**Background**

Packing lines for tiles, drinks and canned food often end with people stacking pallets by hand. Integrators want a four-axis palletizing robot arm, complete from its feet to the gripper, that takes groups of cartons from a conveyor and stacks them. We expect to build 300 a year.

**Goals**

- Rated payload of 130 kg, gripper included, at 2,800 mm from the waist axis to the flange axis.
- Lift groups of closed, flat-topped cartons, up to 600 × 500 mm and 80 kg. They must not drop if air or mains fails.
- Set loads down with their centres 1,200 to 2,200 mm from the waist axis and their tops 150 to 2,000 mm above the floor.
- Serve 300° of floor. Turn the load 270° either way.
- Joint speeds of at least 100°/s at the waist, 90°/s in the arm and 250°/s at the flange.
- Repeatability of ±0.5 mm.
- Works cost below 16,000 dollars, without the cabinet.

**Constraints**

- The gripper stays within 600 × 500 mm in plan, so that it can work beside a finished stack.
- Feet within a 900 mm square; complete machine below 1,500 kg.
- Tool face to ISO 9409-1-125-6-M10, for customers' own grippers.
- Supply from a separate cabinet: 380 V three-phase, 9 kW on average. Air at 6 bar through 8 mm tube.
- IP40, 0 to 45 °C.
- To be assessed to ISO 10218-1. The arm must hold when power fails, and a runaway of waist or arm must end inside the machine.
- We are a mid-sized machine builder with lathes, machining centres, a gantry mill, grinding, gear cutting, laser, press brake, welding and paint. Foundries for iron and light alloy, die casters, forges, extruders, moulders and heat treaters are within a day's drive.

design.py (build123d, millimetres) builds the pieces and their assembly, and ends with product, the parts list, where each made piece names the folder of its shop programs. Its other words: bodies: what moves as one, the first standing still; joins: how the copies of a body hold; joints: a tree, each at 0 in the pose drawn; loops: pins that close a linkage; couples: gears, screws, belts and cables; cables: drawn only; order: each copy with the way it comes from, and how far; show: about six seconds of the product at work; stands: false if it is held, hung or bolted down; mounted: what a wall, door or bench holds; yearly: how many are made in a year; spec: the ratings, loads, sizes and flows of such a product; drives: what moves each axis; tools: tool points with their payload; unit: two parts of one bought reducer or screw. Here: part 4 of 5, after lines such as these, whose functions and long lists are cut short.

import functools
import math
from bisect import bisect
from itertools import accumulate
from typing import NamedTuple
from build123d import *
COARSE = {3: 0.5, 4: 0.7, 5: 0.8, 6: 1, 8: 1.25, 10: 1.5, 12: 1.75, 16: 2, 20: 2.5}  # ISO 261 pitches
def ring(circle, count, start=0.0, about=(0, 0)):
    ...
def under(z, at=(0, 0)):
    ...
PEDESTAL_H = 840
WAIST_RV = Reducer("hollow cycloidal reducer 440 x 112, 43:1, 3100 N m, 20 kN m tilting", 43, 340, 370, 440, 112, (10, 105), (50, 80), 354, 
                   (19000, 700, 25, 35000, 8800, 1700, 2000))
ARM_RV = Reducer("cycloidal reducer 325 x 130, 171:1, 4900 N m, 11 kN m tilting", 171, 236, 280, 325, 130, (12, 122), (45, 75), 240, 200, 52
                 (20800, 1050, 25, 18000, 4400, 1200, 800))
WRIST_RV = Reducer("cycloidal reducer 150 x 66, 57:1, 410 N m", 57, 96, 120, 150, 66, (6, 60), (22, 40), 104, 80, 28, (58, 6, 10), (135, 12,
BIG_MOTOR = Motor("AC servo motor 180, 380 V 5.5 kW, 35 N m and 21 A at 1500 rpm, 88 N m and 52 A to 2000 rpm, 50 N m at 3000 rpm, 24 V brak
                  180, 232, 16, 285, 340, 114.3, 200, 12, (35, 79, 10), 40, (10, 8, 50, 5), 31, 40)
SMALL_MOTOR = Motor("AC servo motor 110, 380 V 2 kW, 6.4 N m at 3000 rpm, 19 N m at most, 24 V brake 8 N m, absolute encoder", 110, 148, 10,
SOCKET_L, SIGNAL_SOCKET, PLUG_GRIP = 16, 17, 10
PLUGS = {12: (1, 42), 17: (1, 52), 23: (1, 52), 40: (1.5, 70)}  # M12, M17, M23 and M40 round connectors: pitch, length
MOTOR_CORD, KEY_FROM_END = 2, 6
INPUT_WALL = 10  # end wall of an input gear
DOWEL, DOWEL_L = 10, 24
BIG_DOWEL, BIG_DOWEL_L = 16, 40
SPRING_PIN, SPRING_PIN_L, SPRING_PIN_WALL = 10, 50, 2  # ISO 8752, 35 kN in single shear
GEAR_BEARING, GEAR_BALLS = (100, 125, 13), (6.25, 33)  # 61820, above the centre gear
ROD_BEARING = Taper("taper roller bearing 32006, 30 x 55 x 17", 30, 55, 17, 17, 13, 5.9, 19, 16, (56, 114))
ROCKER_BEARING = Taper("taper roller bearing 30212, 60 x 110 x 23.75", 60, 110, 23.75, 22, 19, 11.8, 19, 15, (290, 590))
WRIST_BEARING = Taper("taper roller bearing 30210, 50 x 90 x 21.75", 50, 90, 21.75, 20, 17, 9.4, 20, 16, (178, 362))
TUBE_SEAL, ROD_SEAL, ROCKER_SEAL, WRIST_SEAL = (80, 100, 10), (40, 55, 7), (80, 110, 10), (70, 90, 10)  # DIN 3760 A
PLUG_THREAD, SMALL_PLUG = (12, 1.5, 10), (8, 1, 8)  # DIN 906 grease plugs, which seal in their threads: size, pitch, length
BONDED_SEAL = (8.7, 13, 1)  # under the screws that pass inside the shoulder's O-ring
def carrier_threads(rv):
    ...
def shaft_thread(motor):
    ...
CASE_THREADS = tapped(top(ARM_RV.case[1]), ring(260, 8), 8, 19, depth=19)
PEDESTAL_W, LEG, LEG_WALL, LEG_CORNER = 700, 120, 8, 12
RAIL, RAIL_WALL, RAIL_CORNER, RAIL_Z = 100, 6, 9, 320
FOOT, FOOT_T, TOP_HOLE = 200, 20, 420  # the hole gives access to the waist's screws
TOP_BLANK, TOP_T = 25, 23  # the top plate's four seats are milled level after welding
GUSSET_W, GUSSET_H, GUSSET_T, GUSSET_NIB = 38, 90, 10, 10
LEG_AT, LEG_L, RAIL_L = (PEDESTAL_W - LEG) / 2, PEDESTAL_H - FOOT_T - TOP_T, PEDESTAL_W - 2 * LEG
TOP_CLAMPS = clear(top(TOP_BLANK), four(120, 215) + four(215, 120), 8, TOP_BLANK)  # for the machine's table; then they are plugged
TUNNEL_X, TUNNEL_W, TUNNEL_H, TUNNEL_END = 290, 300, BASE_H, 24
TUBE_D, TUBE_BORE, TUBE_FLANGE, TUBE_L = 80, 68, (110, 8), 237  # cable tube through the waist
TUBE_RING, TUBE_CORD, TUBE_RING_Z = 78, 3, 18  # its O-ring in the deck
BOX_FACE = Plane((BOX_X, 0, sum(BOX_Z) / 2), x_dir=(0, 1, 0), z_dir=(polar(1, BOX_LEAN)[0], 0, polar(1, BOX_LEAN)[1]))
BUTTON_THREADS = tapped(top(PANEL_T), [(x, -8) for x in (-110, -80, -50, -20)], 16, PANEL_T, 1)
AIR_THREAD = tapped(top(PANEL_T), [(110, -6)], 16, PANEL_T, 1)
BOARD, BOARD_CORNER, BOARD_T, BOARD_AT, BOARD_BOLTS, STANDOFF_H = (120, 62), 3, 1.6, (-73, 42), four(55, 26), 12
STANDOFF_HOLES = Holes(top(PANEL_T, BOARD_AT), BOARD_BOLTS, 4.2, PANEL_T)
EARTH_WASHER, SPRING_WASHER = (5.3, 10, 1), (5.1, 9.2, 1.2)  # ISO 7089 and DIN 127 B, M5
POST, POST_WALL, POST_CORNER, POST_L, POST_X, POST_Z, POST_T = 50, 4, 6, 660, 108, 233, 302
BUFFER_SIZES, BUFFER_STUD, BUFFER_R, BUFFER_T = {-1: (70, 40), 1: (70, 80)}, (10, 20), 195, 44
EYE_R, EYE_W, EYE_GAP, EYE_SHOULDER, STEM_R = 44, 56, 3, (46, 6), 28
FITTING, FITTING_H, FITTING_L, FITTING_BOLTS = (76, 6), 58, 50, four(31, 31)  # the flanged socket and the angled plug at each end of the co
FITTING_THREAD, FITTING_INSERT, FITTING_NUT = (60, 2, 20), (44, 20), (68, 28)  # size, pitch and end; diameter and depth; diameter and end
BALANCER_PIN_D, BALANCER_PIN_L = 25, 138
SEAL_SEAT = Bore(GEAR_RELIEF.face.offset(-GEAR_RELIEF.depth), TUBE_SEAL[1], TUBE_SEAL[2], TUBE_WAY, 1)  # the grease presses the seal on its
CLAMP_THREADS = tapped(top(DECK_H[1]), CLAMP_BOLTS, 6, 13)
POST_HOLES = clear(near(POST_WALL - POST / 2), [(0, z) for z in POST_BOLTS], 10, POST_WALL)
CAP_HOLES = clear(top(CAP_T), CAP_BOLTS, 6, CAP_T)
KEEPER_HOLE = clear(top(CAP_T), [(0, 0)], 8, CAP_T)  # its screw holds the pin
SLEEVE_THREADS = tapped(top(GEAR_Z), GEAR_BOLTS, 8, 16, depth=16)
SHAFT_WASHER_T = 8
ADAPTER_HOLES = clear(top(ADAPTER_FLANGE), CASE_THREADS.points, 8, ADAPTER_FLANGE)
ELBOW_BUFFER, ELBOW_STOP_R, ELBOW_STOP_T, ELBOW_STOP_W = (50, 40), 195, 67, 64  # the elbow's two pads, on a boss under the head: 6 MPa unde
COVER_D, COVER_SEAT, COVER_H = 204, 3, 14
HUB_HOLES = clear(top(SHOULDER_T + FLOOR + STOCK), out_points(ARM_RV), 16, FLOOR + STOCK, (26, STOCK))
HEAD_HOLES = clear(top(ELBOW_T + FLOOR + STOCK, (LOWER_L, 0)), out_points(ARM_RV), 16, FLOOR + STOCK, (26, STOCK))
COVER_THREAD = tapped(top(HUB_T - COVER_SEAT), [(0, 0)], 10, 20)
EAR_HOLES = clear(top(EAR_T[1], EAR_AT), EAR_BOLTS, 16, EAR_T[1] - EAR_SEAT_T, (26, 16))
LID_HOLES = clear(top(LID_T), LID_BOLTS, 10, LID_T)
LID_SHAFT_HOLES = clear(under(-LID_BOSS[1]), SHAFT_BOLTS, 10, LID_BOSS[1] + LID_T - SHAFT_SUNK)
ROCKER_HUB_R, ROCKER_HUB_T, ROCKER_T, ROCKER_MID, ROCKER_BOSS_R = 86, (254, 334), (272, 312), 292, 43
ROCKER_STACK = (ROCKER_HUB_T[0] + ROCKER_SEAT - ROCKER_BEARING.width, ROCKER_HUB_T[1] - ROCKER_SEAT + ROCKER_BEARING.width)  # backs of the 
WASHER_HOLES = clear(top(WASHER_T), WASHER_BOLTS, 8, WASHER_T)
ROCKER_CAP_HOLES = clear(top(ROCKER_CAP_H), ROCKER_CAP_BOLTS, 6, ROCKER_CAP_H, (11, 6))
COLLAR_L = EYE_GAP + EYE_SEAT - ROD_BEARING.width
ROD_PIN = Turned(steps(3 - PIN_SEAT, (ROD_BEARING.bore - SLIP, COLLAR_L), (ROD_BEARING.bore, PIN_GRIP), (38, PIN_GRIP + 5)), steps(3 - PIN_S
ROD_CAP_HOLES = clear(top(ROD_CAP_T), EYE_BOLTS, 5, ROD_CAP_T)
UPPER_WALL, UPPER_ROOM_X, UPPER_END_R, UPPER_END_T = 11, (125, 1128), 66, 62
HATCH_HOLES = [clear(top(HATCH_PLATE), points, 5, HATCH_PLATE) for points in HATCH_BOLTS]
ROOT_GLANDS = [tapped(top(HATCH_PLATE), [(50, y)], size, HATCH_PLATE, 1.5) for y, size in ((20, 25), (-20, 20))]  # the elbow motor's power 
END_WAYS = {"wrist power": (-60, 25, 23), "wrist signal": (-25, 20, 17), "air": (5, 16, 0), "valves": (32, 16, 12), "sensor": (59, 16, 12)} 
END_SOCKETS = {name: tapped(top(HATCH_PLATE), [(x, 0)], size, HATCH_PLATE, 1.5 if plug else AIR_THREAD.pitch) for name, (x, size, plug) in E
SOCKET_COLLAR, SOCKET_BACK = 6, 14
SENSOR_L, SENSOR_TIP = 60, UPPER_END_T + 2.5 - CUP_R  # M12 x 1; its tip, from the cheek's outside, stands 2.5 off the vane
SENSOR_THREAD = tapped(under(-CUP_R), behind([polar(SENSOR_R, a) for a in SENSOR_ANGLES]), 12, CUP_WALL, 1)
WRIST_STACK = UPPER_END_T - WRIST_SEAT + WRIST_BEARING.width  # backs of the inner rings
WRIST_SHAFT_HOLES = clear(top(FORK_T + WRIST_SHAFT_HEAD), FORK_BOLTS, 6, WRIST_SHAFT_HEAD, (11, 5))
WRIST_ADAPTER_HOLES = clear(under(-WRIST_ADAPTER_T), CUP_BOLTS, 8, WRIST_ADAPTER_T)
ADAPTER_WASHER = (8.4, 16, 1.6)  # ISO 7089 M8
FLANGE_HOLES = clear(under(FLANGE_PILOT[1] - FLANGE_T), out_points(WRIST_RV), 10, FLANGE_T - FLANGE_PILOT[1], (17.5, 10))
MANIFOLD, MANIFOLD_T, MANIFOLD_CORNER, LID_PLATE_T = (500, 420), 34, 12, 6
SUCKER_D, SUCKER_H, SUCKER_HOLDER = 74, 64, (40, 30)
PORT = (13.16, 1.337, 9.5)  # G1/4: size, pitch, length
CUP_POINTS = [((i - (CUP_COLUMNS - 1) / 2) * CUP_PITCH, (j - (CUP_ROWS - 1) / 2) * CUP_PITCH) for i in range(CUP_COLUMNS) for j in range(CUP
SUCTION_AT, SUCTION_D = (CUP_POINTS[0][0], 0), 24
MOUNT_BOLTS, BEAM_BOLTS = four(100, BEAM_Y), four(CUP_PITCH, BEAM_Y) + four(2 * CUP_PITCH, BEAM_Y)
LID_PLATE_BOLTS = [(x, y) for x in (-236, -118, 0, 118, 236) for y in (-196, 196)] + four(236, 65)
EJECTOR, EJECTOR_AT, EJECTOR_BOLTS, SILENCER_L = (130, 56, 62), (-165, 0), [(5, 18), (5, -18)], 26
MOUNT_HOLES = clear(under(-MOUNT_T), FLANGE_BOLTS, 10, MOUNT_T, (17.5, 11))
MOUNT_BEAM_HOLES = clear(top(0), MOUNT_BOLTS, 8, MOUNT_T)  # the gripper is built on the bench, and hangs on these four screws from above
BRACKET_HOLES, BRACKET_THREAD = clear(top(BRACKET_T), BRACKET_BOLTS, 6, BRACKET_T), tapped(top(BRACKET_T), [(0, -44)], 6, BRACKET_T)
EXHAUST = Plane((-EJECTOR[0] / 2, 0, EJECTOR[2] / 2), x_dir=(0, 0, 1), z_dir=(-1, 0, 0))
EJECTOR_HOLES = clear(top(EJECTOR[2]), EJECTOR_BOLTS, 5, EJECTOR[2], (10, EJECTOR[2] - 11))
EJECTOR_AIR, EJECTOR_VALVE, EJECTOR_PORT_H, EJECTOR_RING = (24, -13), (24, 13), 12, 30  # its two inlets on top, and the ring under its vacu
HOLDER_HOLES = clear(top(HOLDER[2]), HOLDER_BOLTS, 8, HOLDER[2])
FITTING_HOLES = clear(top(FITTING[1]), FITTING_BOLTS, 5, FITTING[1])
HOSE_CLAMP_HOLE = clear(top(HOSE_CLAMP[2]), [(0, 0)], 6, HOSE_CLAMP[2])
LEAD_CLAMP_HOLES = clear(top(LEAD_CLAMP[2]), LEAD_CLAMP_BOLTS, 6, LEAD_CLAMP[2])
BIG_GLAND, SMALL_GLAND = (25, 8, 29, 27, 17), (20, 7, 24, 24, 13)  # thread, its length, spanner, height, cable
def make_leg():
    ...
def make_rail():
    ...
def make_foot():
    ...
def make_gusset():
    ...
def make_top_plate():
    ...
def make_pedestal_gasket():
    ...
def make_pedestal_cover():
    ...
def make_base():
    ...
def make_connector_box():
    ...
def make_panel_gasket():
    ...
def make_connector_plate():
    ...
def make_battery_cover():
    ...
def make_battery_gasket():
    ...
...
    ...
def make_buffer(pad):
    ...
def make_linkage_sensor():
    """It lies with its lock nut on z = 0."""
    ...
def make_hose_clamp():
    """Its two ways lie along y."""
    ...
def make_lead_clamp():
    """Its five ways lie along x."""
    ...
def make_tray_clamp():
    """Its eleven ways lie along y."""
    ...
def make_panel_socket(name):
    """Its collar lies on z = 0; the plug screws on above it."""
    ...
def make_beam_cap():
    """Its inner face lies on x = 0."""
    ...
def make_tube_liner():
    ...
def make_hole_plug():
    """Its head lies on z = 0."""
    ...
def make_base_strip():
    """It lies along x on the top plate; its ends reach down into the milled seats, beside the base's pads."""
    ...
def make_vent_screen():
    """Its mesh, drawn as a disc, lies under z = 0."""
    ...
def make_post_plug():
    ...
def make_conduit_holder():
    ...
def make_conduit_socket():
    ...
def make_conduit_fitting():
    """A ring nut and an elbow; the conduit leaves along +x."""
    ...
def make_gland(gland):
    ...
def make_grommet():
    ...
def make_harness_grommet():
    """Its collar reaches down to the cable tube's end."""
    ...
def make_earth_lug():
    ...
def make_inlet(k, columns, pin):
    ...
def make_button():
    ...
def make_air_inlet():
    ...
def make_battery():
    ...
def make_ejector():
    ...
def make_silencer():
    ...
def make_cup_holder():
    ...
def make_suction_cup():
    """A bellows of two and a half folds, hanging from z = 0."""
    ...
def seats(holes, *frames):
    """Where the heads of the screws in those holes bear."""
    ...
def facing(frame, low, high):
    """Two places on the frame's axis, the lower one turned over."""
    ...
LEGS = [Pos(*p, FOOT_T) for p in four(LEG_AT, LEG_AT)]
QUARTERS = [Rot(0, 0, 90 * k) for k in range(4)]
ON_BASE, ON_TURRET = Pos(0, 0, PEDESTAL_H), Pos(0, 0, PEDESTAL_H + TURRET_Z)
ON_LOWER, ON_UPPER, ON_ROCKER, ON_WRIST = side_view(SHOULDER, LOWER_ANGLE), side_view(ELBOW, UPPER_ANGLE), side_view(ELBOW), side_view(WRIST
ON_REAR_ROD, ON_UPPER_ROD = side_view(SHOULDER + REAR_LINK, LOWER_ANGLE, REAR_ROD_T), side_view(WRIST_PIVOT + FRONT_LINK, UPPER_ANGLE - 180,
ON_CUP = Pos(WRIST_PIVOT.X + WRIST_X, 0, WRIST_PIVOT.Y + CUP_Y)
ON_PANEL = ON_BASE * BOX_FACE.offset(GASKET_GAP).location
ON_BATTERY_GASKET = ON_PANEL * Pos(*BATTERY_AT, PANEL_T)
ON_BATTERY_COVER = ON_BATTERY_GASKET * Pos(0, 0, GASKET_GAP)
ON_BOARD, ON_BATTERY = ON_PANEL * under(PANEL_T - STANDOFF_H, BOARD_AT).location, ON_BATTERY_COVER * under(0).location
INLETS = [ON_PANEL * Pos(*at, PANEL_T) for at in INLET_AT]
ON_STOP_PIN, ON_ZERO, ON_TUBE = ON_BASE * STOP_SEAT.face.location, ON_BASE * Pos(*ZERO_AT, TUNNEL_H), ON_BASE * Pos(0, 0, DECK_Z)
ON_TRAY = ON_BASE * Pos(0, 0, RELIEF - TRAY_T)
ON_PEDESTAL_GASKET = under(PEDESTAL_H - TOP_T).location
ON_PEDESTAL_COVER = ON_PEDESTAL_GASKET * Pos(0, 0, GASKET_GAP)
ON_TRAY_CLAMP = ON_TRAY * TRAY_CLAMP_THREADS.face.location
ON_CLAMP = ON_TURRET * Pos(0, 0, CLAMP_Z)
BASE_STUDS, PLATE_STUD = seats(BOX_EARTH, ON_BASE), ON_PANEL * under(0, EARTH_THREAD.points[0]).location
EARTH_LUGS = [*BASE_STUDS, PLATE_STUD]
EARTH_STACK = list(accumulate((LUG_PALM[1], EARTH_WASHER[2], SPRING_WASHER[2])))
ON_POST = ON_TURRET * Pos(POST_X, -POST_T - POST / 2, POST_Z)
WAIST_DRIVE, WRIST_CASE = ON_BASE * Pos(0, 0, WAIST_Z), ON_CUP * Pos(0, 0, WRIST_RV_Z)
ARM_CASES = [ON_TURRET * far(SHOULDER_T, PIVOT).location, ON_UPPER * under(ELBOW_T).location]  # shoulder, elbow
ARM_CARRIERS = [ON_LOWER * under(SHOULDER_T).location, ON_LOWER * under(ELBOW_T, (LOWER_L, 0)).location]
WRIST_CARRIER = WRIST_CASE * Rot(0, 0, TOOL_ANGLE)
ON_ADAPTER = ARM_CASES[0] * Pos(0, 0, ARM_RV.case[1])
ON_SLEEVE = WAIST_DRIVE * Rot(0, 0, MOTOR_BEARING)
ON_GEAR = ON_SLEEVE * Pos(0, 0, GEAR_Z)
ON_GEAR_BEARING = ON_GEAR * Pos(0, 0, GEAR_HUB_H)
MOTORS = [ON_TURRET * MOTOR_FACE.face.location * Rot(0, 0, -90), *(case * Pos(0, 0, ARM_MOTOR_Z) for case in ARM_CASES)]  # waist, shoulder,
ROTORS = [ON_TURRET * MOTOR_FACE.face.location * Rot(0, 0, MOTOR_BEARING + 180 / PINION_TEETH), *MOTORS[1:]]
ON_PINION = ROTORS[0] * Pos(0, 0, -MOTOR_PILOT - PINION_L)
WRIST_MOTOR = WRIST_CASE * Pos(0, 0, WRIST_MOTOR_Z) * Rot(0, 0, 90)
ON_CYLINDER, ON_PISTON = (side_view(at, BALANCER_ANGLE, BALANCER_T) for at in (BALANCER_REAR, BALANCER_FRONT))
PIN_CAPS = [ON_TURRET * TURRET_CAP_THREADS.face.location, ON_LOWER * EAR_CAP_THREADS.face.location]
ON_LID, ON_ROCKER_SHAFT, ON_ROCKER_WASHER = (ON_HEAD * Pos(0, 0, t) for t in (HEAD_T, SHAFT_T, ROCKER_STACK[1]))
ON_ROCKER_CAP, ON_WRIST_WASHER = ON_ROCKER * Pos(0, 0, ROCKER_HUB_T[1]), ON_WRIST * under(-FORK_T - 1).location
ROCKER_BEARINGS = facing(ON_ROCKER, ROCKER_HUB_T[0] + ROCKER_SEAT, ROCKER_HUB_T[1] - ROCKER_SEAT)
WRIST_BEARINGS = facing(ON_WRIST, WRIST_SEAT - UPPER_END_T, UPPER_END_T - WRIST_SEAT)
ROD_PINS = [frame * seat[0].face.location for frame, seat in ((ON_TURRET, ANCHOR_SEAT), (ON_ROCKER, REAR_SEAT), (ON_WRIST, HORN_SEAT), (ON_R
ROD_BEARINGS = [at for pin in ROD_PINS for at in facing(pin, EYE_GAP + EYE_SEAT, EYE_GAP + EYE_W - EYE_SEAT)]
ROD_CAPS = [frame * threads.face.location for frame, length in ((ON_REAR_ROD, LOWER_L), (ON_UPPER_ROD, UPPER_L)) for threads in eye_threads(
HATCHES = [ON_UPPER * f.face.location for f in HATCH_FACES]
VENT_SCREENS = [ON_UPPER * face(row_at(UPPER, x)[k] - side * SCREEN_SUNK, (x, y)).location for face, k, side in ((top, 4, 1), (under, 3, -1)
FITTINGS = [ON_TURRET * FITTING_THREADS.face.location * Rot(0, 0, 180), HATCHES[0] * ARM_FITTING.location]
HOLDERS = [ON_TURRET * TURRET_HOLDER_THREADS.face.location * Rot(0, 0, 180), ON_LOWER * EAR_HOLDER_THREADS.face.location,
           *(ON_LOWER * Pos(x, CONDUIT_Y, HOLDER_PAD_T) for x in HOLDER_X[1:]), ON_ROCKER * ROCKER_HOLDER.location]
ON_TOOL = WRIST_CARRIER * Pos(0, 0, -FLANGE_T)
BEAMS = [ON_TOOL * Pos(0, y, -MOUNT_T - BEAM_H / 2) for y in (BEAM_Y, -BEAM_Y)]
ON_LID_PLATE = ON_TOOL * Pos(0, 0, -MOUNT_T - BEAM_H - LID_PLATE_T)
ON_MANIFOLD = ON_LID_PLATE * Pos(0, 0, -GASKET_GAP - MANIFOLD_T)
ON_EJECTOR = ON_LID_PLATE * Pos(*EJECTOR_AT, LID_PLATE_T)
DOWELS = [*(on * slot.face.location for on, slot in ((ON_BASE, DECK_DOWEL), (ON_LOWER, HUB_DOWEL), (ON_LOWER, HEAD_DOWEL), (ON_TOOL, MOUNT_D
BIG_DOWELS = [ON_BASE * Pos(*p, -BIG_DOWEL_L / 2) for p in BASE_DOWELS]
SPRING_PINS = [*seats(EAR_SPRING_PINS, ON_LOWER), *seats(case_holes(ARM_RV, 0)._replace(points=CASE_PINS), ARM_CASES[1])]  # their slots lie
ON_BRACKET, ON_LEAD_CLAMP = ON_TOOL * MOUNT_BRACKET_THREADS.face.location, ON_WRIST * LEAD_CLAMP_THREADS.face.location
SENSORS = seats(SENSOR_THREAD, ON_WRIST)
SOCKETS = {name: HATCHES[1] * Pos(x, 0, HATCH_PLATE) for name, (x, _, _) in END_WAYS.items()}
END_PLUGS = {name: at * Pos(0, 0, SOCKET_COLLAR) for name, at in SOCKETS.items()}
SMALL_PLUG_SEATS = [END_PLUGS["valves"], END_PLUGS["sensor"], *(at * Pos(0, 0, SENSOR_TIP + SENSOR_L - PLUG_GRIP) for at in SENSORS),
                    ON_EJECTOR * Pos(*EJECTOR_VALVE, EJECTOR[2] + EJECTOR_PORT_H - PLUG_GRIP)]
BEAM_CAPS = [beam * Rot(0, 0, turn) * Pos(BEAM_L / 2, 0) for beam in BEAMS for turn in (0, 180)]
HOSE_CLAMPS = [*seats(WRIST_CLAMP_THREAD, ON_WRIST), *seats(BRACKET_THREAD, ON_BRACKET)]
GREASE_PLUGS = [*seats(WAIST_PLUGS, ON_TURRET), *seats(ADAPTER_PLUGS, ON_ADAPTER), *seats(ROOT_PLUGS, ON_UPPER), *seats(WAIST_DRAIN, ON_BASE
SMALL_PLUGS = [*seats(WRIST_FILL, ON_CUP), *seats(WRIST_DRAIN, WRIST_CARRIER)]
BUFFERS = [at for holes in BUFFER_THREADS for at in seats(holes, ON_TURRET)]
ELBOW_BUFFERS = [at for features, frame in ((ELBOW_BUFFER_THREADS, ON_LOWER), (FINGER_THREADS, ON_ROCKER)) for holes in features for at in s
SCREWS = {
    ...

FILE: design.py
    "Motor adapter screw": (8, 40, seats(ADAPTER_HOLES, ON_ADAPTER * Pos(0, 0, BONDED_SEAL[2]))),
    "Shoulder carrier screw": (16, 55, seats(HUB_HOLES, ON_LOWER)),
    "Elbow case screw": (12, 65, seats(case_holes(ARM_RV, 0), ARM_CASES[1])),
    "Elbow carrier screw": (16, 55, seats(HEAD_HOLES, ON_LOWER)),
    "Ear screw": (16, 30, seats(EAR_HOLES, ON_LOWER)),
    "Pin cap screw": (6, 16, seats(CAP_HOLES, *PIN_CAPS)),
    "Keeper screw": (8, 16, seats(KEEPER_HOLE, *PIN_CAPS)),
    "Post screw": (10, 20, seats(POST_HOLES, ON_POST)),
    "Head lid screw": (10, 35, seats(LID_HOLES, ON_LID)),
    "Rocker shaft screw": (10, 35, seats(LID_SHAFT_HOLES, ON_LID)),
    "End washer screw": (8, 25, seats(WASHER_HOLES, ON_ROCKER_WASHER, ON_WRIST_WASHER)),
    "Rocker cap screw": (6, 16, seats(ROCKER_CAP_HOLES, ON_ROCKER_CAP)),
    "Rod pin screw": (12, 90, [at * Pos(0, 0, ROD_PIN.inside[1][1]) for at in ROD_PINS]),
    "Rod cap screw": (5, 12, seats(ROD_CAP_HOLES, *ROD_CAPS)),
    "Hatch screw": (5, 12, [*seats(HATCH_HOLES[0], HATCHES[0]), *seats(HATCH_HOLES[1], HATCHES[1])]),
    "Turret fitting screw": (5, 12, seats(FITTING_HOLES, FITTINGS[0])),
    "Arm fitting screw": (5, 10, seats(FITTING_HOLES, FITTINGS[1])),
    "Holder screw": (8, 20, seats(HOLDER_HOLES, *HOLDERS)),
    "Wrist shaft screw": (6, 16, seats(WRIST_SHAFT_HOLES, ON_WRIST)),
    "Wrist adapter screw": (8, 35, seats(WRIST_ADAPTER_HOLES, ON_CUP * Pos(0, 0, -ADAPTER_WASHER[2]))),
    "Wrist case screw": (6, 30, seats(case_holes(WRIST_RV, 0), WRIST_CASE)),
    "Wrist motor screw": (8, 20, seats(motor_holes(SMALL_MOTOR), WRIST_MOTOR)),
    "Wrist input screw": (6, 20, [WRIST_MOTOR * under(-SMALL_MOTOR.shaft[1] - INPUT_WALL).location]),
    "Tool flange screw": (10, 20, seats(FLANGE_HOLES, WRIST_CARRIER)),
    "Mount screw": (10, 30, seats(MOUNT_HOLES, ON_TOOL)),
    "Beam screw": (8, 40, seats(MOUNT_BEAM_HOLES, ON_TOOL)),
    "Bracket screw": (6, 16, seats(BRACKET_HOLES, ON_BRACKET)),
    "Hose clamp screw": (6, 25, seats(HOSE_CLAMP_HOLE, *HOSE_CLAMPS)),
    "Lead clamp screw": (6, 90, seats(LEAD_CLAMP_HOLES, ON_LEAD_CLAMP)),
    "Manifold screw": (8, 55, [ON_MANIFOLD * under(0, p).location for p in BEAM_BOLTS]),
    "Manifold lid screw": (6, 20, [ON_LID_PLATE * Pos(*p, LID_PLATE_T) for p in LID_PLATE_BOLTS]),
    "Ejector screw": (5, 16, seats(EJECTOR_HOLES, ON_EJECTOR)),
}


def screws(name):
    size, length, places = SCREWS[name]
    return [at * make_cap_screw(size, length) for at in places]


def placed(piece, places, inside=(Location(),)):
    """A copy at each of the places inside each frame."""
    return [frame * at * piece for frame in places for at in inside]


def main_bearings(rv):
    front, back, _ = reducer_levels(rv)
    return [Pos(0, 0, z) for z in (front - (rv.bore - rv.race) / 2, back)]


def discs(rv):
    (front, back, _), throw = reducer_levels(rv), crank_sizes(rv)[2]
    return [Pos(throw, 0, front + 0.5), Pos(-throw, 0, (front + back) / 2 + 0.5)]


def cranks(rv):
    return [Pos(*p) for p in ring(crank_sizes(rv)[0], 3)]


def make_output_seal(rv):
    return make_shaft_seal(rv.race + roller_size(rv.race, rv.bore), rv.bore, round((rv.bore - rv.race) / 8))


def lifted(z):
    return [Pos(0, 0, z)]


if __name__ == "__main__":
    assembly = Compound(children=[
        *placed(make_foot(), LEGS, lifted(-FOOT_T)),  # Foot
        *placed(make_leg(), LEGS),  # Leg
        *placed(make_gusset(), LEGS, [turn * Pos(LEG / 2, GUSSET_T / 2) * Location(Plane.XZ) for turn in QUARTERS]),  # Gusset
        *placed(make_rail(), QUARTERS, [Pos(0, LEG_AT, z) for z in (RAIL_Z, PEDESTAL_H - TOP_T - RAIL / 2)]),  # Rail
        Pos(0, 0, PEDESTAL_H - TOP_T) * make_top_plate(),  # Top plate-1
        *placed(make_hole_plug(), seats(TOP_CLAMPS, Pos(0, 0, PEDESTAL_H - TOP_T))),  # Hole plug
        *placed(make_base_strip(), QUARTERS, [ON_BASE]),  # Base strip
        ON_PEDESTAL_GASKET * make_pedestal_gasket(),  # Pedestal gasket-1
        ON_PEDESTAL_COVER * make_pedestal_cover(),  # Pedestal cover-1

        ON_BASE * make_base(),  # Base-1
        ON_TUBE * make_cable_tube(),  # Cable tube-1
        ON_TUBE * Pos(0, 0, TUBE_RING_Z) * make_o_ring(TUBE_RING, TUBE_CORD),  # Tube O-ring-1
        ON_TUBE * Pos(0, 0, -TUBE_FLANGE[1]) * make_tube_liner(),  # Tube liner-1
        ON_TRAY * make_cable_tray(),  # Cable tray-1
        ON_TRAY_CLAMP * make_tray_clamp(),  # Tray clamp-1
        ON_STOP_PIN * make_stop_pin(),  # Stop pin-1
        ON_ZERO * make_zero_block(),  # Zero block-1
        ON_BASE * make_connector_box(),  # Connector box-1
        ON_BASE * Plane.YZ.offset(TUNNEL_X).location * make_grommet(),  # Cable grommet-1
        ON_BASE * BOX_FACE.location * make_panel_gasket(),  # Panel gasket-1
        ON_PANEL * make_connector_plate(),  # Connector plate-1
        INLETS[0] * make_inlet(0, 6, 6),  # Power connector-1
        INLETS[1] * make_inlet(1, 18, 1.6),  # Bulkhead connector-1
        *placed(make_button(), seats(BUTTON_THREADS, ON_PANEL)),  # Brake button
        *placed(make_air_inlet(), [*seats(AIR_THREAD, ON_PANEL), SOCKETS["air"]]),  # Air inlet
        *placed(make_standoff(), seats(STANDOFF_HOLES, ON_PANEL), [under(0).location]),  # Standoff
        ON_BOARD * make_brake_board(),  # Brake board-1
        ON_BATTERY_GASKET * make_battery_gasket(),  # Battery gasket-1
        ON_BATTERY_COVER * make_battery_cover(),  # Battery cover-1
        ON_BATTERY * make_battery(),  # Encoder battery-1
        *placed(make_earth_lug(), EARTH_LUGS),  # Earth lug
        *placed(make_washer(*EARTH_WASHER), EARTH_LUGS, lifted(EARTH_STACK[0])),  # Earth washer
        *placed(make_spring_washer(), BASE_STUDS, lifted(EARTH_STACK[1])),  # Spring washer
        PLATE_STUD * Pos(0, 0, EARTH_STACK[1]) * make_lock_nut(),  # Earth nut-1

        WAIST_DRIVE * make_reducer_case(WAIST_RV),  # Waist reducer case-1
        *placed(make_rolling_bearing(WAIST_RV.race, WAIST_RV.bore), [WAIST_DRIVE], main_bearings(WAIST_RV)),  # Waist reducer bearing
        *placed(make_output_seal(WAIST_RV), [WAIST_DRIVE], lifted(WAIST_RV.case[0])),  # Waist reducer shaft seal
        WAIST_DRIVE * make_reducer_carrier(WAIST_RV),  # Waist reducer carrier-1
        *placed(make_cycloid_disc(WAIST_RV), [WAIST_DRIVE], discs(WAIST_RV)),  # Waist reducer disc
        *placed(make_reducer_crank(WAIST_RV), [WAIST_DRIVE], cranks(WAIST_RV)),  # Waist reducer crank
        ON_SLEEVE * make_input_sleeve(),  # Waist reducer input-1
        *placed(make_rolling_bearing(*input_bearing()[:2]), [WAIST_DRIVE], lifted(input_bearing()[2])),  # Waist reducer input bearing
        *placed(make_o_ring(WAIST_RV.ring, WAIST_RV.cord), [WAIST_DRIVE], lifted(0.4 * WAIST_RV.cord)),  # Waist face O-ring
        *placed(make_o_ring(case_ring(WAIST_RV)[0], WAIST_RV.cord), [WAIST_DRIVE], lifted(case_ring(WAIST_RV)[1])),  # Waist case O-ring
        ON_GEAR * make_centre_gear(),  # Centre gear-1
        ON_GEAR_BEARING * make_gear_bearing_inner(),  # Gear bearing inner ring-1
        ON_GEAR_BEARING * make_gear_bearing_outer(),  # Gear bearing outer ring-1
        ON_PINION * make_waist_pinion(),  # Waist pinion-1
        ON_PINION * under(0).location * make_shaft_washer(),  # Shaft washer-1

        ON_PINION * under(-SHAFT_WASHER_T).location * make_countersunk_screw(),  # Countersunk screw-1
        ON_TURRET * make_turret(),  # Turret-1
        ON_TURRET * SEAL_SEAT.face.offset(-SEAL_SEAT.depth).location * make_shaft_seal(*TUBE_SEAL),  # Tube seal-1
        *placed(make_clamp_spacer(), seats(CLAMP_THREADS, ON_TURRET)),  # Harness spacer
        ON_CLAMP * make_harness_plate(),  # Harness plate-1
        ON_CLAMP * make_harness_grommet(),  # Harness grommet-1
        BUFFERS[0] * make_buffer(BUFFER_SIZES[-1]),  # Buffer-1
        BUFFERS[1] * make_buffer(BUFFER_SIZES[1]),  # Front buffer-1
        ON_POST * make_post(),  # Post-1
        ON_POST * Pos(0, 0, POST_L) * make_post_plug(),  # Post plug-1

        *placed(make_motor_housing(BIG_MOTOR), MOTORS),  # Main motor housing
        *placed(make_motor_stator(BIG_MOTOR), MOTORS),  # Main motor stator
        *placed(make_rolling_bearing(BIG_MOTOR.journal, 2 * BIG_MOTOR.journal), MOTORS, [Pos(0, 0, z) for z in motor_bearings(BIG_MOTOR)]),  # Main motor bearing
        *placed(make_shaft_seal(BIG_MOTOR.journal, 2 * BIG_MOTOR.journal, 8), MOTORS, [under(5).location]),  # Main motor shaft seal
        *placed(make_motor_brake(BIG_MOTOR), MOTORS),  # Main motor brake
        *placed(make_motor_encoder(BIG_MOTOR), MOTORS),  # Main motor encoder
        *placed(make_motor_rotor(BIG_MOTOR), ROTORS),  # Main motor rotor
        *placed(make_key(BIG_MOTOR), ROTORS, [key_seat(BIG_MOTOR).location]),  # Main key
        *placed(make_o_ring(motor_ring(BIG_MOTOR), MOTOR_CORD), MOTORS, lifted(0.4 * MOTOR_CORD)),  # Main flange O-ring
        *placed(make_motor_plug(BIG_MOTOR.power), MOTORS, [motor_socket(BIG_MOTOR, BIG_MOTOR.power).location]),  # Power plug
        WRIST_MOTOR * motor_socket(SMALL_MOTOR, SMALL_MOTOR.power).location * make_motor_plug(SMALL_MOTOR.power),  # Wrist power plug-1
        END_PLUGS["wrist power"] * make_motor_plug(SMALL_MOTOR.power),  # Wrist power plug-2
        *placed(make_motor_plug(SIGNAL_SOCKET), [*(at * motor_socket(BIG_MOTOR, SIGNAL_SOCKET).location for at in MOTORS), WRIST_MOTOR * motor_socket(SMALL_MOTOR, SIGNAL_SOCKET).location, END_PLUGS["wrist signal"]]),  # Signal plug
        *placed(make_motor_plug(SENSOR_THREAD.tap), SMALL_PLUG_SEATS),  # Sensor plug

        *placed(make_reducer_case(ARM_RV), ARM_CASES),  # Arm reducer case
        *placed(make_rolling_bearing(ARM_RV.race, ARM_RV.bore), ARM_CASES, main_bearings(ARM_RV)),  # Arm reducer bearing
        *placed(make_output_seal(ARM_RV), ARM_CASES, lifted(ARM_RV.case[0])),  # Arm reducer shaft seal
        *placed(make_reducer_carrier(ARM_RV), ARM_CARRIERS),  # Arm reducer carrier
        *placed(make_cycloid_disc(ARM_RV), ARM_CARRIERS, discs(ARM_RV)),  # Arm reducer disc
        *placed(make_reducer_crank(ARM_RV), ARM_CARRIERS, cranks(ARM_RV)),  # Arm reducer crank
        *placed(make_input_gear(ARM_RV, BIG_MOTOR), ROTORS[1:]),  # Arm reducer input
        *placed(make_o_ring(ARM_RV.ring, ARM_RV.cord), ARM_CARRIERS, lifted(0.4 * ARM_RV.cord)),  # Arm face O-ring
        *placed(make_o_ring(case_ring(ARM_RV)[0], ARM_RV.cord), ARM_CASES, lifted(case_ring(ARM_RV)[1])),  # Arm case O-ring
        ON_ADAPTER * make_motor_adapter(),  # Motor adapter-1
        *placed(make_washer(*BONDED_SEAL), seats(ADAPTER_HOLES, ON_ADAPTER)),  # Bonded seal

        ON_LOWER * make_lower_arm(),  # Lower arm-1
        *placed(make_buffer(ELBOW_BUFFER), ELBOW_BUFFERS),  # Elbow buffer
        ON_LOWER * COVER_THREAD.face.location * make_hub_cover(),  # Hub cover-1
        ON_LOWER * COVER_THREAD.face.offset(COVER_H).location * make_countersunk_screw(),  # Countersunk screw-2
        ON_LOWER * make_balancer_ear(),  # Balancer ear-1
        ON_CYLINDER * make_balancer_cylinder(),  # Balancer cylinder-1
        ON_PISTON * make_balancer_rod(),  # Balancer rod-1
        *placed(make_balancer_pin(), PIN_CAPS, lifted(-BALANCER_PIN_L)),  # Balancer pin
        PIN_CAPS[0] * make_pin_cap(),  # Rear pin cap-1
        PIN_CAPS[1] * make_pin_cap(),  # Front pin cap-1
        ON_LID * make_head_lid(),  # Head lid-1
        ON_ROCKER_SHAFT * make_rocker_shaft(),  # Rocker shaft-1
        *placed(make_end_washer(), [ON_ROCKER_WASHER, ON_WRIST_WASHER]),  # End washer

        ON_ROCKER * make_rocker(),  # Rocker-1
        *placed(make_bearing_cup(ROCKER_BEARING), ROCKER_BEARINGS),  # Rocker bearing cup
        *placed(make_bearing_cone(ROCKER_BEARING), ROCKER_BEARINGS),  # Rocker bearing cone
        ON_ROCKER * Pos(0, 0, ROCKER_STACK[0] + ROCKER_BEARING.cone) * make_rocker_spacer(),  # Rocker spacer-1
        ON_ROCKER * Pos(0, 0, ROCKER_HUB_T[0]) * make_shaft_seal(*ROCKER_SEAL),  # Rocker seal-1
        ON_ROCKER_CAP * make_rocker_cap(),  # Rocker cap-1
        ON_REAR_ROD * make_rear_rod(),  # Rear rod-1
        ON_UPPER_ROD * make_upper_rod(),  # Upper rod-1
        *placed(make_rod_pin(), ROD_PINS),  # Rod pin
        *placed(make_rod_collar(), ROD_PINS),  # Rod collar
        *placed(make_bearing_cup(ROD_BEARING), ROD_BEARINGS),  # Rod bearing cup
        *placed(make_bearing_cone(ROD_BEARING), ROD_BEARINGS),  # Rod bearing cone
        *placed(make_rod_spacer(), ROD_PINS, lifted(COLLAR_L + ROD_BEARING.cone)),  # Rod spacer
        *placed(make_shaft_seal(*ROD_SEAL), ROD_PINS, lifted(EYE_GAP)),  # Rod seal
        *placed(make_rod_cap(), ROD_CAPS),  # Rod cap

        ON_UPPER * make_upper_arm(),  # Upper arm-1
        *placed(make_vent_screen(), VENT_SCREENS),  # Vent screen
        HATCHES[0] * make_root_hatch(),  # Root hatch-1
        HATCHES[1] * make_end_hatch(),  # End hatch-1
        *placed(make_gland(BIG_GLAND), seats(ROOT_GLANDS[0], HATCHES[0])),  # Root gland
        *placed(make_gland(SMALL_GLAND), seats(ROOT_GLANDS[1], HATCHES[0])),  # Signal gland
        SOCKETS["wrist power"] * make_panel_socket("wrist power"),  # Wrist power socket-1
        SOCKETS["wrist signal"] * make_panel_socket("wrist signal"),  # Wrist signal socket-1
        *placed(make_panel_socket("sensor"), [SOCKETS["valves"], SOCKETS["sensor"]]),  # Sensor socket
        *placed(make_conduit_socket(), FITTINGS),  # Conduit socket
        *placed(make_conduit_fitting(), FITTINGS),  # Conduit fitting
        *placed(make_conduit_holder(), HOLDERS),  # Conduit holder

        ON_WRIST * make_wrist_housing(),  # Wrist housing-1
        ON_WRIST * make_wrist_shaft(),  # Wrist shaft-1
        ON_WRIST * under(-WRIST_STACK).location * make_wrist_sleeve(),  # Wrist sleeve-1
        *placed(make_bearing_cup(WRIST_BEARING), WRIST_BEARINGS),  # Wrist bearing cup
        *placed(make_bearing_cone(WRIST_BEARING), WRIST_BEARINGS),  # Wrist bearing cone
        ON_WRIST * Pos(0, 0, WRIST_BEARING.cone - WRIST_STACK) * make_wrist_spacer(),  # Wrist spacer-1
        *placed(make_shaft_seal(*WRIST_SEAL), facing(ON_WRIST, UPPER_END_T, -UPPER_END_T)[::-1]),  # Wrist seal
        ON_CUP * make_wrist_adapter(),  # Wrist adapter-1
        *placed(make_washer(*ADAPTER_WASHER), seats(WRIST_ADAPTER_HOLES, ON_CUP)),  # Wrist adapter washer
        *placed(make_linkage_sensor(), SENSORS),  # Linkage sensor
        ON_LEAD_CLAMP * make_lead_clamp(),  # Lead clamp-1
        *placed(make_hose_clamp(), HOSE_CLAMPS),  # Hose clamp
        WRIST_MOTOR * make_motor_housing(SMALL_MOTOR),  # Wrist motor housing-1
        WRIST_MOTOR * make_motor_stator(SMALL_MOTOR),  # Wrist motor stator-1
        *placed(make_rolling_bearing(SMALL_MOTOR.journal, 2 * SMALL_MOTOR.journal), [WRIST_MOTOR], [Pos(0, 0, z) for z in motor_bearings(SMALL_MOTOR)]),  # Wrist motor bearing
        WRIST_MOTOR * under(5).location * make_shaft_seal(SMALL_MOTOR.journal, 2 * SMALL_MOTOR.journal, 8),  # Wrist motor shaft seal-1
        WRIST_MOTOR * make_motor_brake(SMALL_MOTOR),  # Wrist motor brake-1
        WRIST_MOTOR * make_motor_encoder(SMALL_MOTOR),  # Wrist motor encoder-1
        WRIST_MOTOR * make_motor_rotor(SMALL_MOTOR),  # Wrist motor rotor-1
        WRIST_MOTOR * key_seat(SMALL_MOTOR).location * make_key(SMALL_MOTOR),  # Wrist key-1
        WRIST_MOTOR * Pos(0, 0, 0.4 * MOTOR_CORD) * make_o_ring(motor_ring(SMALL_MOTOR), MOTOR_CORD),  # Wrist flange O-ring-1
        WRIST_CASE * make_reducer_case(WRIST_RV),  # Wrist reducer case-1
        *placed(make_rolling_bearing(WRIST_RV.race, WRIST_RV.bore), [WRIST_CASE], main_bearings(WRIST_RV)),  # Wrist reducer bearing
        *placed(make_output_seal(WRIST_RV), [WRIST_CASE], lifted(WRIST_RV.case[0])),  # Wrist reducer shaft seal
        WRIST_CARRIER * make_reducer_carrier(WRIST_RV),  # Wrist reducer carrier-1
        *placed(make_cycloid_disc(WRIST_RV), [WRIST_CARRIER], discs(WRIST_RV)),  # Wrist reducer disc
        *placed(make_reducer_crank(WRIST_RV), [WRIST_CARRIER], cranks(WRIST_RV)),  # Wrist reducer crank
        WRIST_MOTOR * make_input_gear(WRIST_RV, SMALL_MOTOR),  # Wrist reducer input-1
        *placed(make_o_ring(WRIST_RV.ring, WRIST_RV.cord), [WRIST_CARRIER], lifted(0.4 * WRIST_RV.cord)),  # Wrist face O-ring
        *placed(make_o_ring(case_ring(WRIST_RV)[0], WRIST_RV.cord), [WRIST_CASE], lifted(case_ring(WRIST_RV)[1])),  # Wrist case O-ring
        WRIST_CARRIER * make_tool_flange(),  # Tool flange-1

        ON_TOOL * make_gripper_mount(),  # Gripper mount-1
        ON_BRACKET * make_hose_bracket(),  # Hose bracket-1
        *placed(make_gripper_beam(), BEAMS),  # Gripper beam
        *placed(make_beam_cap(), BEAM_CAPS),  # Beam cap
        ON_LID_PLATE * make_manifold_lid(),  # Manifold lid-1
        ON_MANIFOLD * Pos(0, 0, MANIFOLD_T) * make_manifold_gasket(),  # Manifold gasket-1
        ON_MANIFOLD * make_manifold(),  # Manifold-1
        ON_EJECTOR * make_ejector(),  # Ejector-1
        ON_EJECTOR * EXHAUST.location * make_silencer(),  # Silencer-1
        ON_LID_PLATE * Pos(*SUCTION_AT, LID_PLATE_T + 0.4 * MOTOR_CORD) * make_o_ring(EJECTOR_RING, MOTOR_CORD),  # Ejector O-ring-1
        *placed(make_cup_holder(), [ON_MANIFOLD], [Pos(*p) for p in CUP_POINTS]),  # Cup holder
        *placed(make_suction_cup(), [ON_MANIFOLD], [Pos(*p, -SUCKER_HOLDER[1]) for p in CUP_POINTS]),  # Suction cup

        *placed(make_dowel(DOWEL, DOWEL_L), DOWELS, lifted(-DOWEL_L / 2)),  # Dowel
        *placed(make_dowel(BIG_DOWEL, BIG_DOWEL_L), BIG_DOWELS),  # Big dowel
        *placed(make_spring_pin(), SPRING_PINS),  # Spring pin
        *placed(make_grease_plug(*PLUG_THREAD), GREASE_PLUGS),  # Grease plug
        *placed(make_grease_plug(*SMALL_PLUG), SMALL_PLUGS),  # Wrist grease plug
        *screws("Base screw"),  # Base screw
        *screws("Tube screw"),  # Tube screw
        *screws("Tray screw"),  # Tray screw
        *screws("Tray clamp screw"),  # Tray clamp screw
        *screws("Pedestal cover screw"),  # Pedestal cover screw
        *screws("Zero block screw"),  # Zero block screw
        *screws("Box screw"),  # Box screw
        *screws("Connector plate screw"),  # Connector plate screw
        *screws("Inlet screw"),  # Inlet screw
        *screws("Board screw"),  # Board screw
        *screws("Battery screw"),  # Battery screw
        *screws("Battery cover screw"),  # Battery cover screw
        *screws("Base earth screw"),  # Base earth screw
        *screws("Plate earth screw"),  # Plate earth screw
        *screws("Waist carrier screw"),  # Waist carrier screw
        *screws("Waist case screw"),  # Waist case screw
        *screws("Centre gear screw"),  # Centre gear screw
        *screws("Harness plate screw"),  # Harness plate screw
        *screws("Main motor screw"),  # Main motor screw
        *screws("Arm input screw"),  # Arm input screw
        *screws("Shoulder case screw"),  # Shoulder case screw
        *screws("Motor adapter screw"),  # Motor adapter screw
        *screws("Shoulder carrier screw"),  # Shoulder carrier screw
        *screws("Elbow case screw"),  # Elbow case screw
        *screws("Elbow carrier screw"),  # Elbow carrier screw
        *screws("Ear screw"),  # Ear screw
        *screws("Pin cap screw"),  # Pin cap screw
        *screws("Keeper screw"),  # Keeper screw
        *screws("Post screw"),  # Post screw
        *screws("Head lid screw"),  # Head lid screw
        *screws("Rocker shaft screw"),  # Rocker shaft screw
        *screws("End washer screw"),  # End washer screw
        *screws("Rocker cap screw"),  # Rocker cap screw
        *screws("Rod pin screw"),  # Rod pin screw
        *screws("Rod cap screw"),  # Rod cap screw
        *screws("Hatch screw"),  # Hatch screw
        *screws("Turret fitting screw"),  # Turret fitting screw
        *screws("Arm fitting screw"),  # Arm fitting screw
        *screws("Holder screw"),  # Holder screw
        *screws("Wrist shaft screw"),  # Wrist shaft screw
        *screws("Wrist adapter screw"),  # Wrist adapter screw
        *screws("Wrist case screw"),  # Wrist case screw
        *screws("Wrist motor screw"),  # Wrist motor screw
        *screws("Wrist input screw"),  # Wrist input screw
        *screws("Tool flange screw"),  # Tool flange screw
        *screws("Mount screw"),  # Mount screw
        *screws("Beam screw"),  # Beam screw
        *screws("Bracket screw"),  # Bracket screw
        *screws("Hose clamp screw"),  # Hose clamp screw
        *screws("Lead clamp screw"),  # Lead clamp screw
        *screws("Manifold screw"),  # Manifold screw
        *screws("Manifold lid screw"),  # Manifold lid screw
        *screws("Ejector screw"),  # Ejector screw
    ])


# ---- The product

def copies(name, first=1, last=0):
    return [f"{name}-{k}" for k in range(first, (last or first) + 1)]


def fixings(name, part=1, parts=1):
    """A set of screws, or one of its equal parts."""
    count = len(SCREWS[name][2]) // parts
    return copies(name, (part - 1) * count + 1, part * count)


def unit(name, counts, k=1):
    """Parts of the kth bought unit of that name."""
    return [copy for part, n in counts.items() for copy in copies(f"{name} {part}", (k - 1) * n + 1, k * n)]


def point(frame, *p):
    return [round(v, 3) for v in (frame * Pos(*p)).position]


def heading(frame, *way):
    return [round(v, 5) for v in (frame * Pos(*way)).position - frame.position]


def made(folder, material, finish):
    return {"folder": folder, "material": material, "finish": finish}


def bought(name, material, finish, grams, threads=()):
    return {"bought": name, "material": material, "finish": finish, "grams": round(grams, 1), **({"threads": list(threads)} if threads else {})}


def thread(male, d, pitch, z0, z1, frame=Location()):
    return {"male": male, "d": d, "pitch": pitch, "from": point(frame, 0, 0, z0), "to": point(frame, 0, 0, z1)}


def threads(holes):
    return [thread(False, holes.tap, holes.pitch, 0, -holes.thread, at) for at in seats(holes, Location())]


def o_ring(mean, cord):
    return {"bought": f"ORING {mean - cord:g}x{cord}"}


def shaft_seal(shaft, outer, width):
    return bought(f"rotary shaft seal {shaft} x {outer} x {width}, type A, nbr", "rubber NBR", "black rubber", (outer ** 2 - shaft ** 2) * width / 580)


def bearing_pieces(name, bearing):
    return {f"{name} bearing {ring}": bought(bearing.name, "bearing steel 100Cr6", "ground steel", grams) for ring, grams in zip(("cup", "cone"), bearing.grams)}


def reducer_pieces(name, rv, case_threads=(), input_threads=()):
    case, bearing, seal, carrier, disc, crank, gear = rv.grams
    return {f"{name} reducer case": bought(rv.name, "alloy steel 42CrMo4", ORANGE, case, case_threads),
            f"{name} reducer bearing": bought(rv.name, "bearing steel 100Cr6", "ground steel", bearing),
            f"{name} reducer shaft seal": bought(rv.name, "rubber NBR", "black rubber", seal),
            f"{name} reducer carrier": bought(rv.name, "alloy steel 42CrMo4", "blackened steel", carrier, threads(carrier_threads(rv))),
            f"{name} reducer disc": bought(rv.name, "bearing steel 100Cr6", "ground steel", disc),
            f"{name} reducer crank": bought(rv.name, "case-hardening steel 16MnCr5", "ground steel", crank),
            f"{name} reducer input": bought(rv.name, "case-hardening steel 16MnCr5", "ground steel", gear, input_threads),
            f"{name} face O-ring": o_ring(rv.ring, rv.cord), f"{name} case O-ring": o_ring(case_ring(rv)[0], rv.cord)}


def motor_pieces(name, motor):
    kilos, sockets = 1000 * motor.kg, [thread(True, size, PLUGS[size][0], 0, PLUG_GRIP, motor_socket(motor, size).location) for size in (motor.power, SIGNAL_SOCKET)]
    return {f"{name} motor housing": bought(motor.name, "aluminium A380", BLACK, 0.28 * kilos, sockets),
            f"{name} motor stator": bought(motor.name, "electrical steel M270-35A", "copper", 0.36 * kilos),
            f"{name} motor bearing": bought(motor.name, "bearing steel 100Cr6", "ground steel", 0.01 * kilos),
            f"{name} motor shaft seal": bought(motor.name, "rubber NBR", "black rubber", 0.001 * kilos),
            f"{name} motor brake": bought(motor.name, "steel C45", "zinc steel", 0.09 * kilos),
            f"{name} motor encoder": bought(motor.name, "PBT-GF30", "blue plastic", 0.009 * kilos),
            f"{name} motor rotor": bought(motor.name, "steel C45", "bright steel", 0.24 * kilos, threads(shaft_thread(motor))),
            f"{name} key": bought("parallel key DIN6885 A {} x {} x {}, steel C45".format(*motor.key), "steel C45", "bright steel", math.prod(motor.key[:3]) * 0.0075),
            f"{name} flange O-ring": o_ring(motor_ring(motor), MOTOR_CORD)}


def plug_piece(name, size, grams):
    return bought(name, "zinc", "nickel", grams, [thread(False, size, PLUGS[size][0], 0, PLUG_GRIP)])


def socket_piece(title, name, grams):
    _, size, plug = END_WAYS[name]
    return bought(title, "zinc", "nickel", grams, [thread(True, size, END_SOCKETS[name].pitch, 0, -SOCKET_BACK), thread(True, plug, PLUGS[plug][0], SOCKET_COLLAR, SOCKET_COLLAR + PLUG_GRIP)])


def buffer_piece(pad, shore, grams):
    return bought("polyurethane stop pad {} x {}, {} Shore A, on a steel plate, M{} stud".format(*pad, shore, BUFFER_STUD[0]), "TPU", "black rubber", grams,
                  [thread(True, BUFFER_STUD[0], COARSE[BUFFER_STUD[0]], 0, -BUFFER_STUD[1])])


def gland_piece(gland, least):
    return bought(f"brass cable gland M{gland[0]} x 1.5, cable {least} to {gland[4]} mm, IP68", "brass C360", "nickel", 1.6 * gland[0], [thread(True, gland[0], 1.5, 0, -gland[1])])


ORANGE, GREY, BLACK, WHITE = "#ff9420 paint", "#b4b4b2 paint", "black paint", "#eceef0 paint"
# The A356 castings come from the foundry heat-treated to T6, with a yield of 165 MPa or more.
IRON, LIGHT_ALLOY, STEEL, TURNED, TEMPERED, GEAR_STEEL, ALUMINIUM = "ductile iron", "aluminium A356", "mild steel S235", "steel C45", "alloy steel 42CrMo4", "case-hardening steel 16MnCr5", "aluminium 6061-T6"
BALANCER = "nitrogen counterbalance cylinder 60/45, stroke 150, pushing 15 to 18 kN, with bushed eyes and charging valve"
SUCKER = "bellows suction cup 74 mm, 2.5 folds, silicone, on a G1/4 holder with flow check valve, 150 N"
VACUUM = "multi-stage vacuum ejector, 6 bar, 600 l/min, with normally open 24 V valve, blow-off valve, non-return valve and vacuum switch"
BALL_BEARING = "thin section bearing {} x {} x {}, radial, 18.3 kN".format(*GEAR_BEARING)
HYBRID = "keyed round hybrid connector M60, 4 crimp contacts 630 V 70 A, 4 of 16 A, 36 for brakes and signals, and an air coupling"

PIECES = {
    "Foot": made("foot", STEEL, GREY), "Leg": made("leg", STEEL, GREY), "Gusset": made("gusset", STEEL, GREY), "Rail": made("rail", STEEL, GREY), "Top plate": made("top_plate", STEEL, GREY),
    "Pedestal cover": made("pedestal_cover", STEEL, GREY), "Pedestal gasket": made("pedestal_gasket", "rubber NBR", "black rubber"),
    "Base": made("base", IRON, ORANGE), "Cable tube": made("cable_tube", TURNED, "blackened steel"), "Cable tray": made("cable_tray", STEEL, "zinc steel"),
    "Stop pin": made("stop_pin", TEMPERED, "#e0502c paint"), "Zero block": made("zero_block", ALUMINIUM, BLACK), "Connector box": made("connector_box", LIGHT_ALLOY, ORANGE),
    "Panel gasket": made("panel_gasket", "rubber NBR", "black rubber"), "Connector plate": made("connector_plate", STEEL, ORANGE), "Brake board": made("brake_board", "FR4", "green plastic"),
    "Battery cover": made("battery_cover", STEEL, ORANGE), "Battery gasket": made("battery_gasket", "rubber NBR", "black rubber"),
    "Turret": made("turret", IRON, ORANGE), "Centre gear": made("centre_gear", GEAR_STEEL, "ground steel"), "Waist pinion": made("waist_pinion", GEAR_STEEL, "ground steel"),
    "Shaft washer": made("shaft_washer", TURNED, "blackened steel"), "Motor adapter": made("motor_adapter", ALUMINIUM, ORANGE), "Post": made("post", STEEL, BLACK), "Harness plate": made("harness_plate", STEEL, BLACK),
    "Lower arm": made("lower_arm", IRON, ORANGE), "Hub cover": made("hub_cover", ALUMINIUM, ORANGE), "Balancer ear": made("balancer_ear", IRON, ORANGE),
    "Balancer pin": made("balancer_pin", TEMPERED, "ground steel"), "Rear pin cap": made("pin_cap", STEEL, ORANGE), "Front pin cap": made("pin_cap", STEEL, BLACK),
    "Head lid": made("head_lid", TURNED, ORANGE), "Rocker shaft": made("rocker_shaft", TEMPERED, "ground steel"), "End washer": made("end_washer", TURNED, "blackened steel"),
    "Rocker": made("rocker", IRON, ORANGE), "Rocker cap": made("rocker_cap", ALUMINIUM, ORANGE), "Rear rod": made("rear_rod", IRON, ORANGE), "Upper rod": made("upper_rod", LIGHT_ALLOY, ORANGE),
    "Rod pin": made("rod_pin", TEMPERED, "ground steel"), "Rod collar": made("rod_collar", TEMPERED, "ground steel"), "Rod cap": made("rod_cap", ALUMINIUM, ORANGE),
    "Rod spacer": made("rod_spacer", TEMPERED, "ground steel"), "Rocker spacer": made("rocker_spacer", TEMPERED, "ground steel"), "Wrist spacer": made("wrist_spacer", TEMPERED, "ground steel"),
    "Upper arm": made("upper_arm", LIGHT_ALLOY, ORANGE), "Root hatch": made("root_hatch", STEEL, ORANGE), "End hatch": made("end_hatch", STEEL, ORANGE),
    "Wrist housing": made("wrist_housing", LIGHT_ALLOY, ORANGE), "Wrist shaft": made("wrist_shaft", TEMPERED, ORANGE), "Wrist sleeve": made("wrist_sleeve", TEMPERED, "ground steel"),
    "Wrist adapter": made("wrist_adapter", ALUMINIUM, ORANGE), "Tool flange": made("tool_flange", TURNED, "blackened steel"),
    "Gripper mount": made("gripper_mount", ALUMINIUM, "#3c4048 paint"), "Gripper beam": made("gripper_beam", "aluminium 6063-T6", "anodised aluminium"), "Hose bracket": made("hose_bracket", STEEL, BLACK),
    "Manifold lid": made("manifold_lid", ALUMINIUM, WHITE), "Manifold gasket": made("manifold_gasket", "silicone", "white rubber"), "Manifold": made("manifold", ALUMINIUM, WHITE),
    **reducer_pieces("Waist", WAIST_RV, input_threads=threads(SLEEVE_THREADS)), **reducer_pieces("Arm", ARM_RV, threads(CASE_THREADS)), **reducer_pieces("Wrist", WRIST_RV),
    **motor_pieces("Main", BIG_MOTOR), **motor_pieces("Wrist", SMALL_MOTOR),
    **bearing_pieces("Rod", ROD_BEARING), **bearing_pieces("Rocker", ROCKER_BEARING), **bearing_pieces("Wrist", WRIST_BEARING),
    "Waist reducer input bearing": bought(WAIST_RV.name, "bearing steel 100Cr6", "ground steel", 160),
    "Gear bearing outer ring": bought(BALL_BEARING, "bearing steel 100Cr6", "ground steel", 147), "Gear bearing inner ring": bought(BALL_BEARING, "bearing steel 100Cr6", "ground steel", 160),
    "Bonded seal": bought("bonded seal M8, 8.7 x 13 x 1, nitrile", STEEL, "zinc steel", 0.4),
    "Tube O-ring": o_ring(TUBE_RING, TUBE_CORD), "Tube seal": shaft_seal(*TUBE_SEAL), "Rod seal": shaft_seal(*ROD_SEAL), "Rocker seal": shaft_seal(*ROCKER_SEAL), "Wrist seal": shaft_seal(*WRIST_SEAL),
    "Balancer cylinder": bought(BALANCER, TURNED, BLACK, 10500), "Balancer rod": bought(BALANCER, TEMPERED, "blackened steel", 4800),
    "Power plug": plug_piece("keyed power plug M40, 8 pins, 630 V 70 A", BIG_MOTOR.power, 380), "Wrist power plug": plug_piece("keyed power plug M23, 6 pins, 630 V 30 A", SMALL_MOTOR.power, 120),
    "Signal plug": plug_piece("keyed signal plug M17, 12 pins, 60 V 3 A", SIGNAL_SOCKET, 55), "Sensor plug": plug_piece("moulded keyed plug M12, 8 pins, 30 V 2 A", SENSOR_THREAD.tap, 16),
    "Wrist power socket": socket_piece("keyed panel socket M23, 6 crimp contacts, 630 V 30 A", "wrist power", 70), "Wrist signal socket": socket_piece("keyed panel socket M17, 12 crimp contacts, 60 V 3 A", "wrist signal", 40),
    "Sensor socket": socket_piece("keyed panel socket M12, 8 contacts, 30 V 2 A", "sensor", 22),
    "Power connector": bought("heavy-duty modular bulkhead connector, size 24 B, 12 pins and earth, 690 V 70 A", "aluminium A380", "grey paint", 380),
    "Bulkhead connector": bought("heavy-duty bulkhead connector, size 16 B, 40 pins, 250 V 10 A", "aluminium A380", "grey paint", 230),
    "Brake button": bought("panel push button 16 mm, momentary, flush, 3 A", "stainless steel 304", "stainless steel", 16, [thread(True, BUTTON_THREADS.tap, 1, 0, -15)]),

    "Air inlet": bought("bulkhead push-in fitting M16 x 1, 8 mm tube, 10 bar", "brass C360", "nickel", 36, [thread(True, AIR_THREAD.tap, 1, 0, -12)]),
    "Cable grommet": bought("multi-cable entry grommet 224 x 84, eleven ways", "TPE", "black rubber", 180),
    "Harness grommet": bought("split strain-relief grommet, oval 76 x 66, eleven ways, with a soft collar 78 x 6 below", "TPE", "black rubber", 50),
    "Harness spacer": bought("aluminium round spacer M6 x 10, plain, outside 12", "aluminium", "plain aluminium", 2.2),
    "Earth lug": bought("bare ring terminal 4 mm2, M5", "copper, tinned", "tin", 1.5), "Earth nut": {"bought": "ISO7040 M5"}, "Earth washer": {"bought": "ISO7089 M5"},
    "Spring washer": bought("spring lock washer M5, DIN 127 B, 5.1 x 9.2 x 1.2", "spring steel", "zinc steel", 0.4),
    "Tray clamp": bought("split cable clamp with rubber lining, eleven ways, two M6 screws", "PP", "black plastic", 100),
    "Lead clamp": bought("split cable clamp with rubber lining, five ways, two M6 screws", "PP", "black plastic", 60),
    "Standoff": {"bought": f"STANDOFF M3x{STANDOFF_H}"},
    "Encoder battery": bought("lithium encoder battery pack 3.6 V 7.2 Ah, with fuse and lead", "ABS", "green plastic", 75),
    "Buffer": buffer_piece(BUFFER_SIZES[-1], 95, 290), "Front buffer": buffer_piece(BUFFER_SIZES[1], 95, 480), "Elbow buffer": buffer_piece(ELBOW_BUFFER, 90, 150),
    "Linkage sensor": bought("inductive safety sensor M12 x 1, flush, 4 mm on all metals, 24 V, two outputs, with lock nut and M12 connector", "stainless steel 303", "stainless steel", 40,
                             [thread(True, SENSOR_THREAD.tap, SENSOR_THREAD.pitch, *ends) for ends in ((0, -25), (SENSOR_TIP + SENSOR_L - PLUG_GRIP, SENSOR_TIP + SENSOR_L))]),
    "Hose clamp": bought("twin tube clamp for 8 and 5 mm, one M6 screw", "PP", "black plastic", 11), "Tube liner": bought("bell-mouth cable bush for a bore of 68, push fit", "PA6", "black plastic", 34),
    "Hole plug": bought("push-in plug for a 9 mm hole, head 12 mm", "LDPE", "black plastic", 0.6),
    "Base strip": bought("nitrile foam seal strip 16 x 9, 320 long, with two push-in clips for 6 mm holes", "rubber NBR", "black rubber", 8),
    "Vent screen": bought("press-in vent screen 7 x 5, brass, with stainless steel mesh of 0.5 mm", "brass C360", "nickel", 0.8),
    "Post plug": bought("domed tube end plug for tube 50 x 50 x 4", "LDPE", "black plastic", 30), "Beam cap": bought("push-in end cap for extrusion 45 x 90", "PP", "#9a9ca0 plastic", 20),
    "Conduit holder": bought("hinged conduit clamp for NW36 corrugated conduit, its ribs lock in the corrugations", "PA6", "black plastic", 85),
    "Conduit socket": bought(f"{HYBRID}, flanged socket", "aluminium A380", BLACK, 240, [thread(True, *FITTING_THREAD[:2], FITTING[1] + 1, FITTING_THREAD[2])]),
    "Conduit fitting": bought(f"{HYBRID}, angled plug for NW36 conduit", "aluminium A380", BLACK, 330, [thread(False, *FITTING_THREAD[:2], FITTING[1] + 1, FITTING_THREAD[2])]),
    "Root gland": gland_piece(BIG_GLAND, 9), "Signal gland": gland_piece(SMALL_GLAND, 7),
    "Ejector": bought(VACUUM, "aluminium A380", "#7d8fa8 paint", 900, [thread(False, 20, 1.5, 0, -14, EXHAUST.location),
                      thread(True, SENSOR_THREAD.tap, SENSOR_THREAD.pitch, 0, -PLUG_GRIP, Pos(*EJECTOR_VALVE, EJECTOR[2] + EJECTOR_PORT_H))]),
    "Silencer": bought("exhaust silencer M20 x 1.5", "PP", "#b0182c plastic", 30, [thread(True, 20, 1.5, 0, -10)]), "Ejector O-ring": o_ring(EJECTOR_RING, MOTOR_CORD),
    "Cup holder": bought(SUCKER, ALUMINIUM, "#3a2428 paint", 70, [thread(True, *PORT[:2], 0, PORT[2])]), "Suction cup": bought(SUCKER, "silicone", "#b80f2a rubber", 65),
    "Dowel": {"bought": f"ISO2338 {DOWEL}x{DOWEL_L}"}, "Countersunk screw": {"bought": "ISO10642 M10x30"}, "Wrist adapter washer": {"bought": "ISO7089 M8"},
    "Spring pin": bought(f"slotted spring pin ISO 8752 {SPRING_PIN} x {SPRING_PIN_L}, heavy duty, 70.16 kN", "spring steel", "blackened steel", 18.4),
    "Big dowel": bought(f"hardened dowel pin ISO8734 {BIG_DOWEL} x {BIG_DOWEL_L}", "bearing steel 100Cr6", "ground steel", 62),
    "Grease plug": bought("taper screw plug DIN906 M12x1.5, steel, hexagon socket 6", STEEL, "blackened steel", 6.9, [thread(True, *PLUG_THREAD[:2], 0, -PLUG_THREAD[2])]),
    "Wrist grease plug": bought("taper screw plug DIN906 M8x1, steel, hexagon socket 4", STEEL, "blackened steel", 2.5, [thread(True, *SMALL_PLUG[:2], 0, -SMALL_PLUG[2])]),
    **{name: {"bought": f"ISO4762 M{size}x{length}" + " 8.8" * (name == "Base screw")} for name, (size, length, _) in SCREWS.items()},
}

CASE, CARRIER = {"case": 1, "bearing": 2, "shaft seal": 1}, {"carrier": 1, "disc": 2, "crank": 3}
STATOR = {"housing": 1, "stator": 1, "bearing": 2, "shaft seal": 1, "brake": 1, "encoder": 1}


def main_motor(k):
    return [*unit("Main motor", STATOR, k), f"Main flange O-ring-{k}", f"Power plug-{k}", f"Signal plug-{k}", *fixings("Main motor screw", k, 3)]


def rod_pin(k):
    return [f"Rod pin-{k}", f"Rod collar-{k}", f"Rod spacer-{k}", f"Rod pin screw-{k}", *copies("Rod bearing cone", 2 * k - 1, 2 * k)]


def rod_eye(k):
    return [f"Rod seal-{k}", f"Rod cap-{k}", *fixings("Rod cap screw", k, 4), *copies("Rod bearing cup", 2 * k - 1, 2 * k)]


def holder(k):
    return [f"Conduit holder-{k}", *fixings("Holder screw", k, len(HOLDERS))]


HATCH_SOCKETS = ["Wrist power socket-1", "Wrist signal socket-1", "Air inlet-2", *copies("Sensor socket", 1, 2)]
HATCH_PLUGS = ["Wrist power plug-2", "Signal plug-5", *copies("Sensor plug", 1, 2)]
BODIES = {
    "base": ["Base-1"],
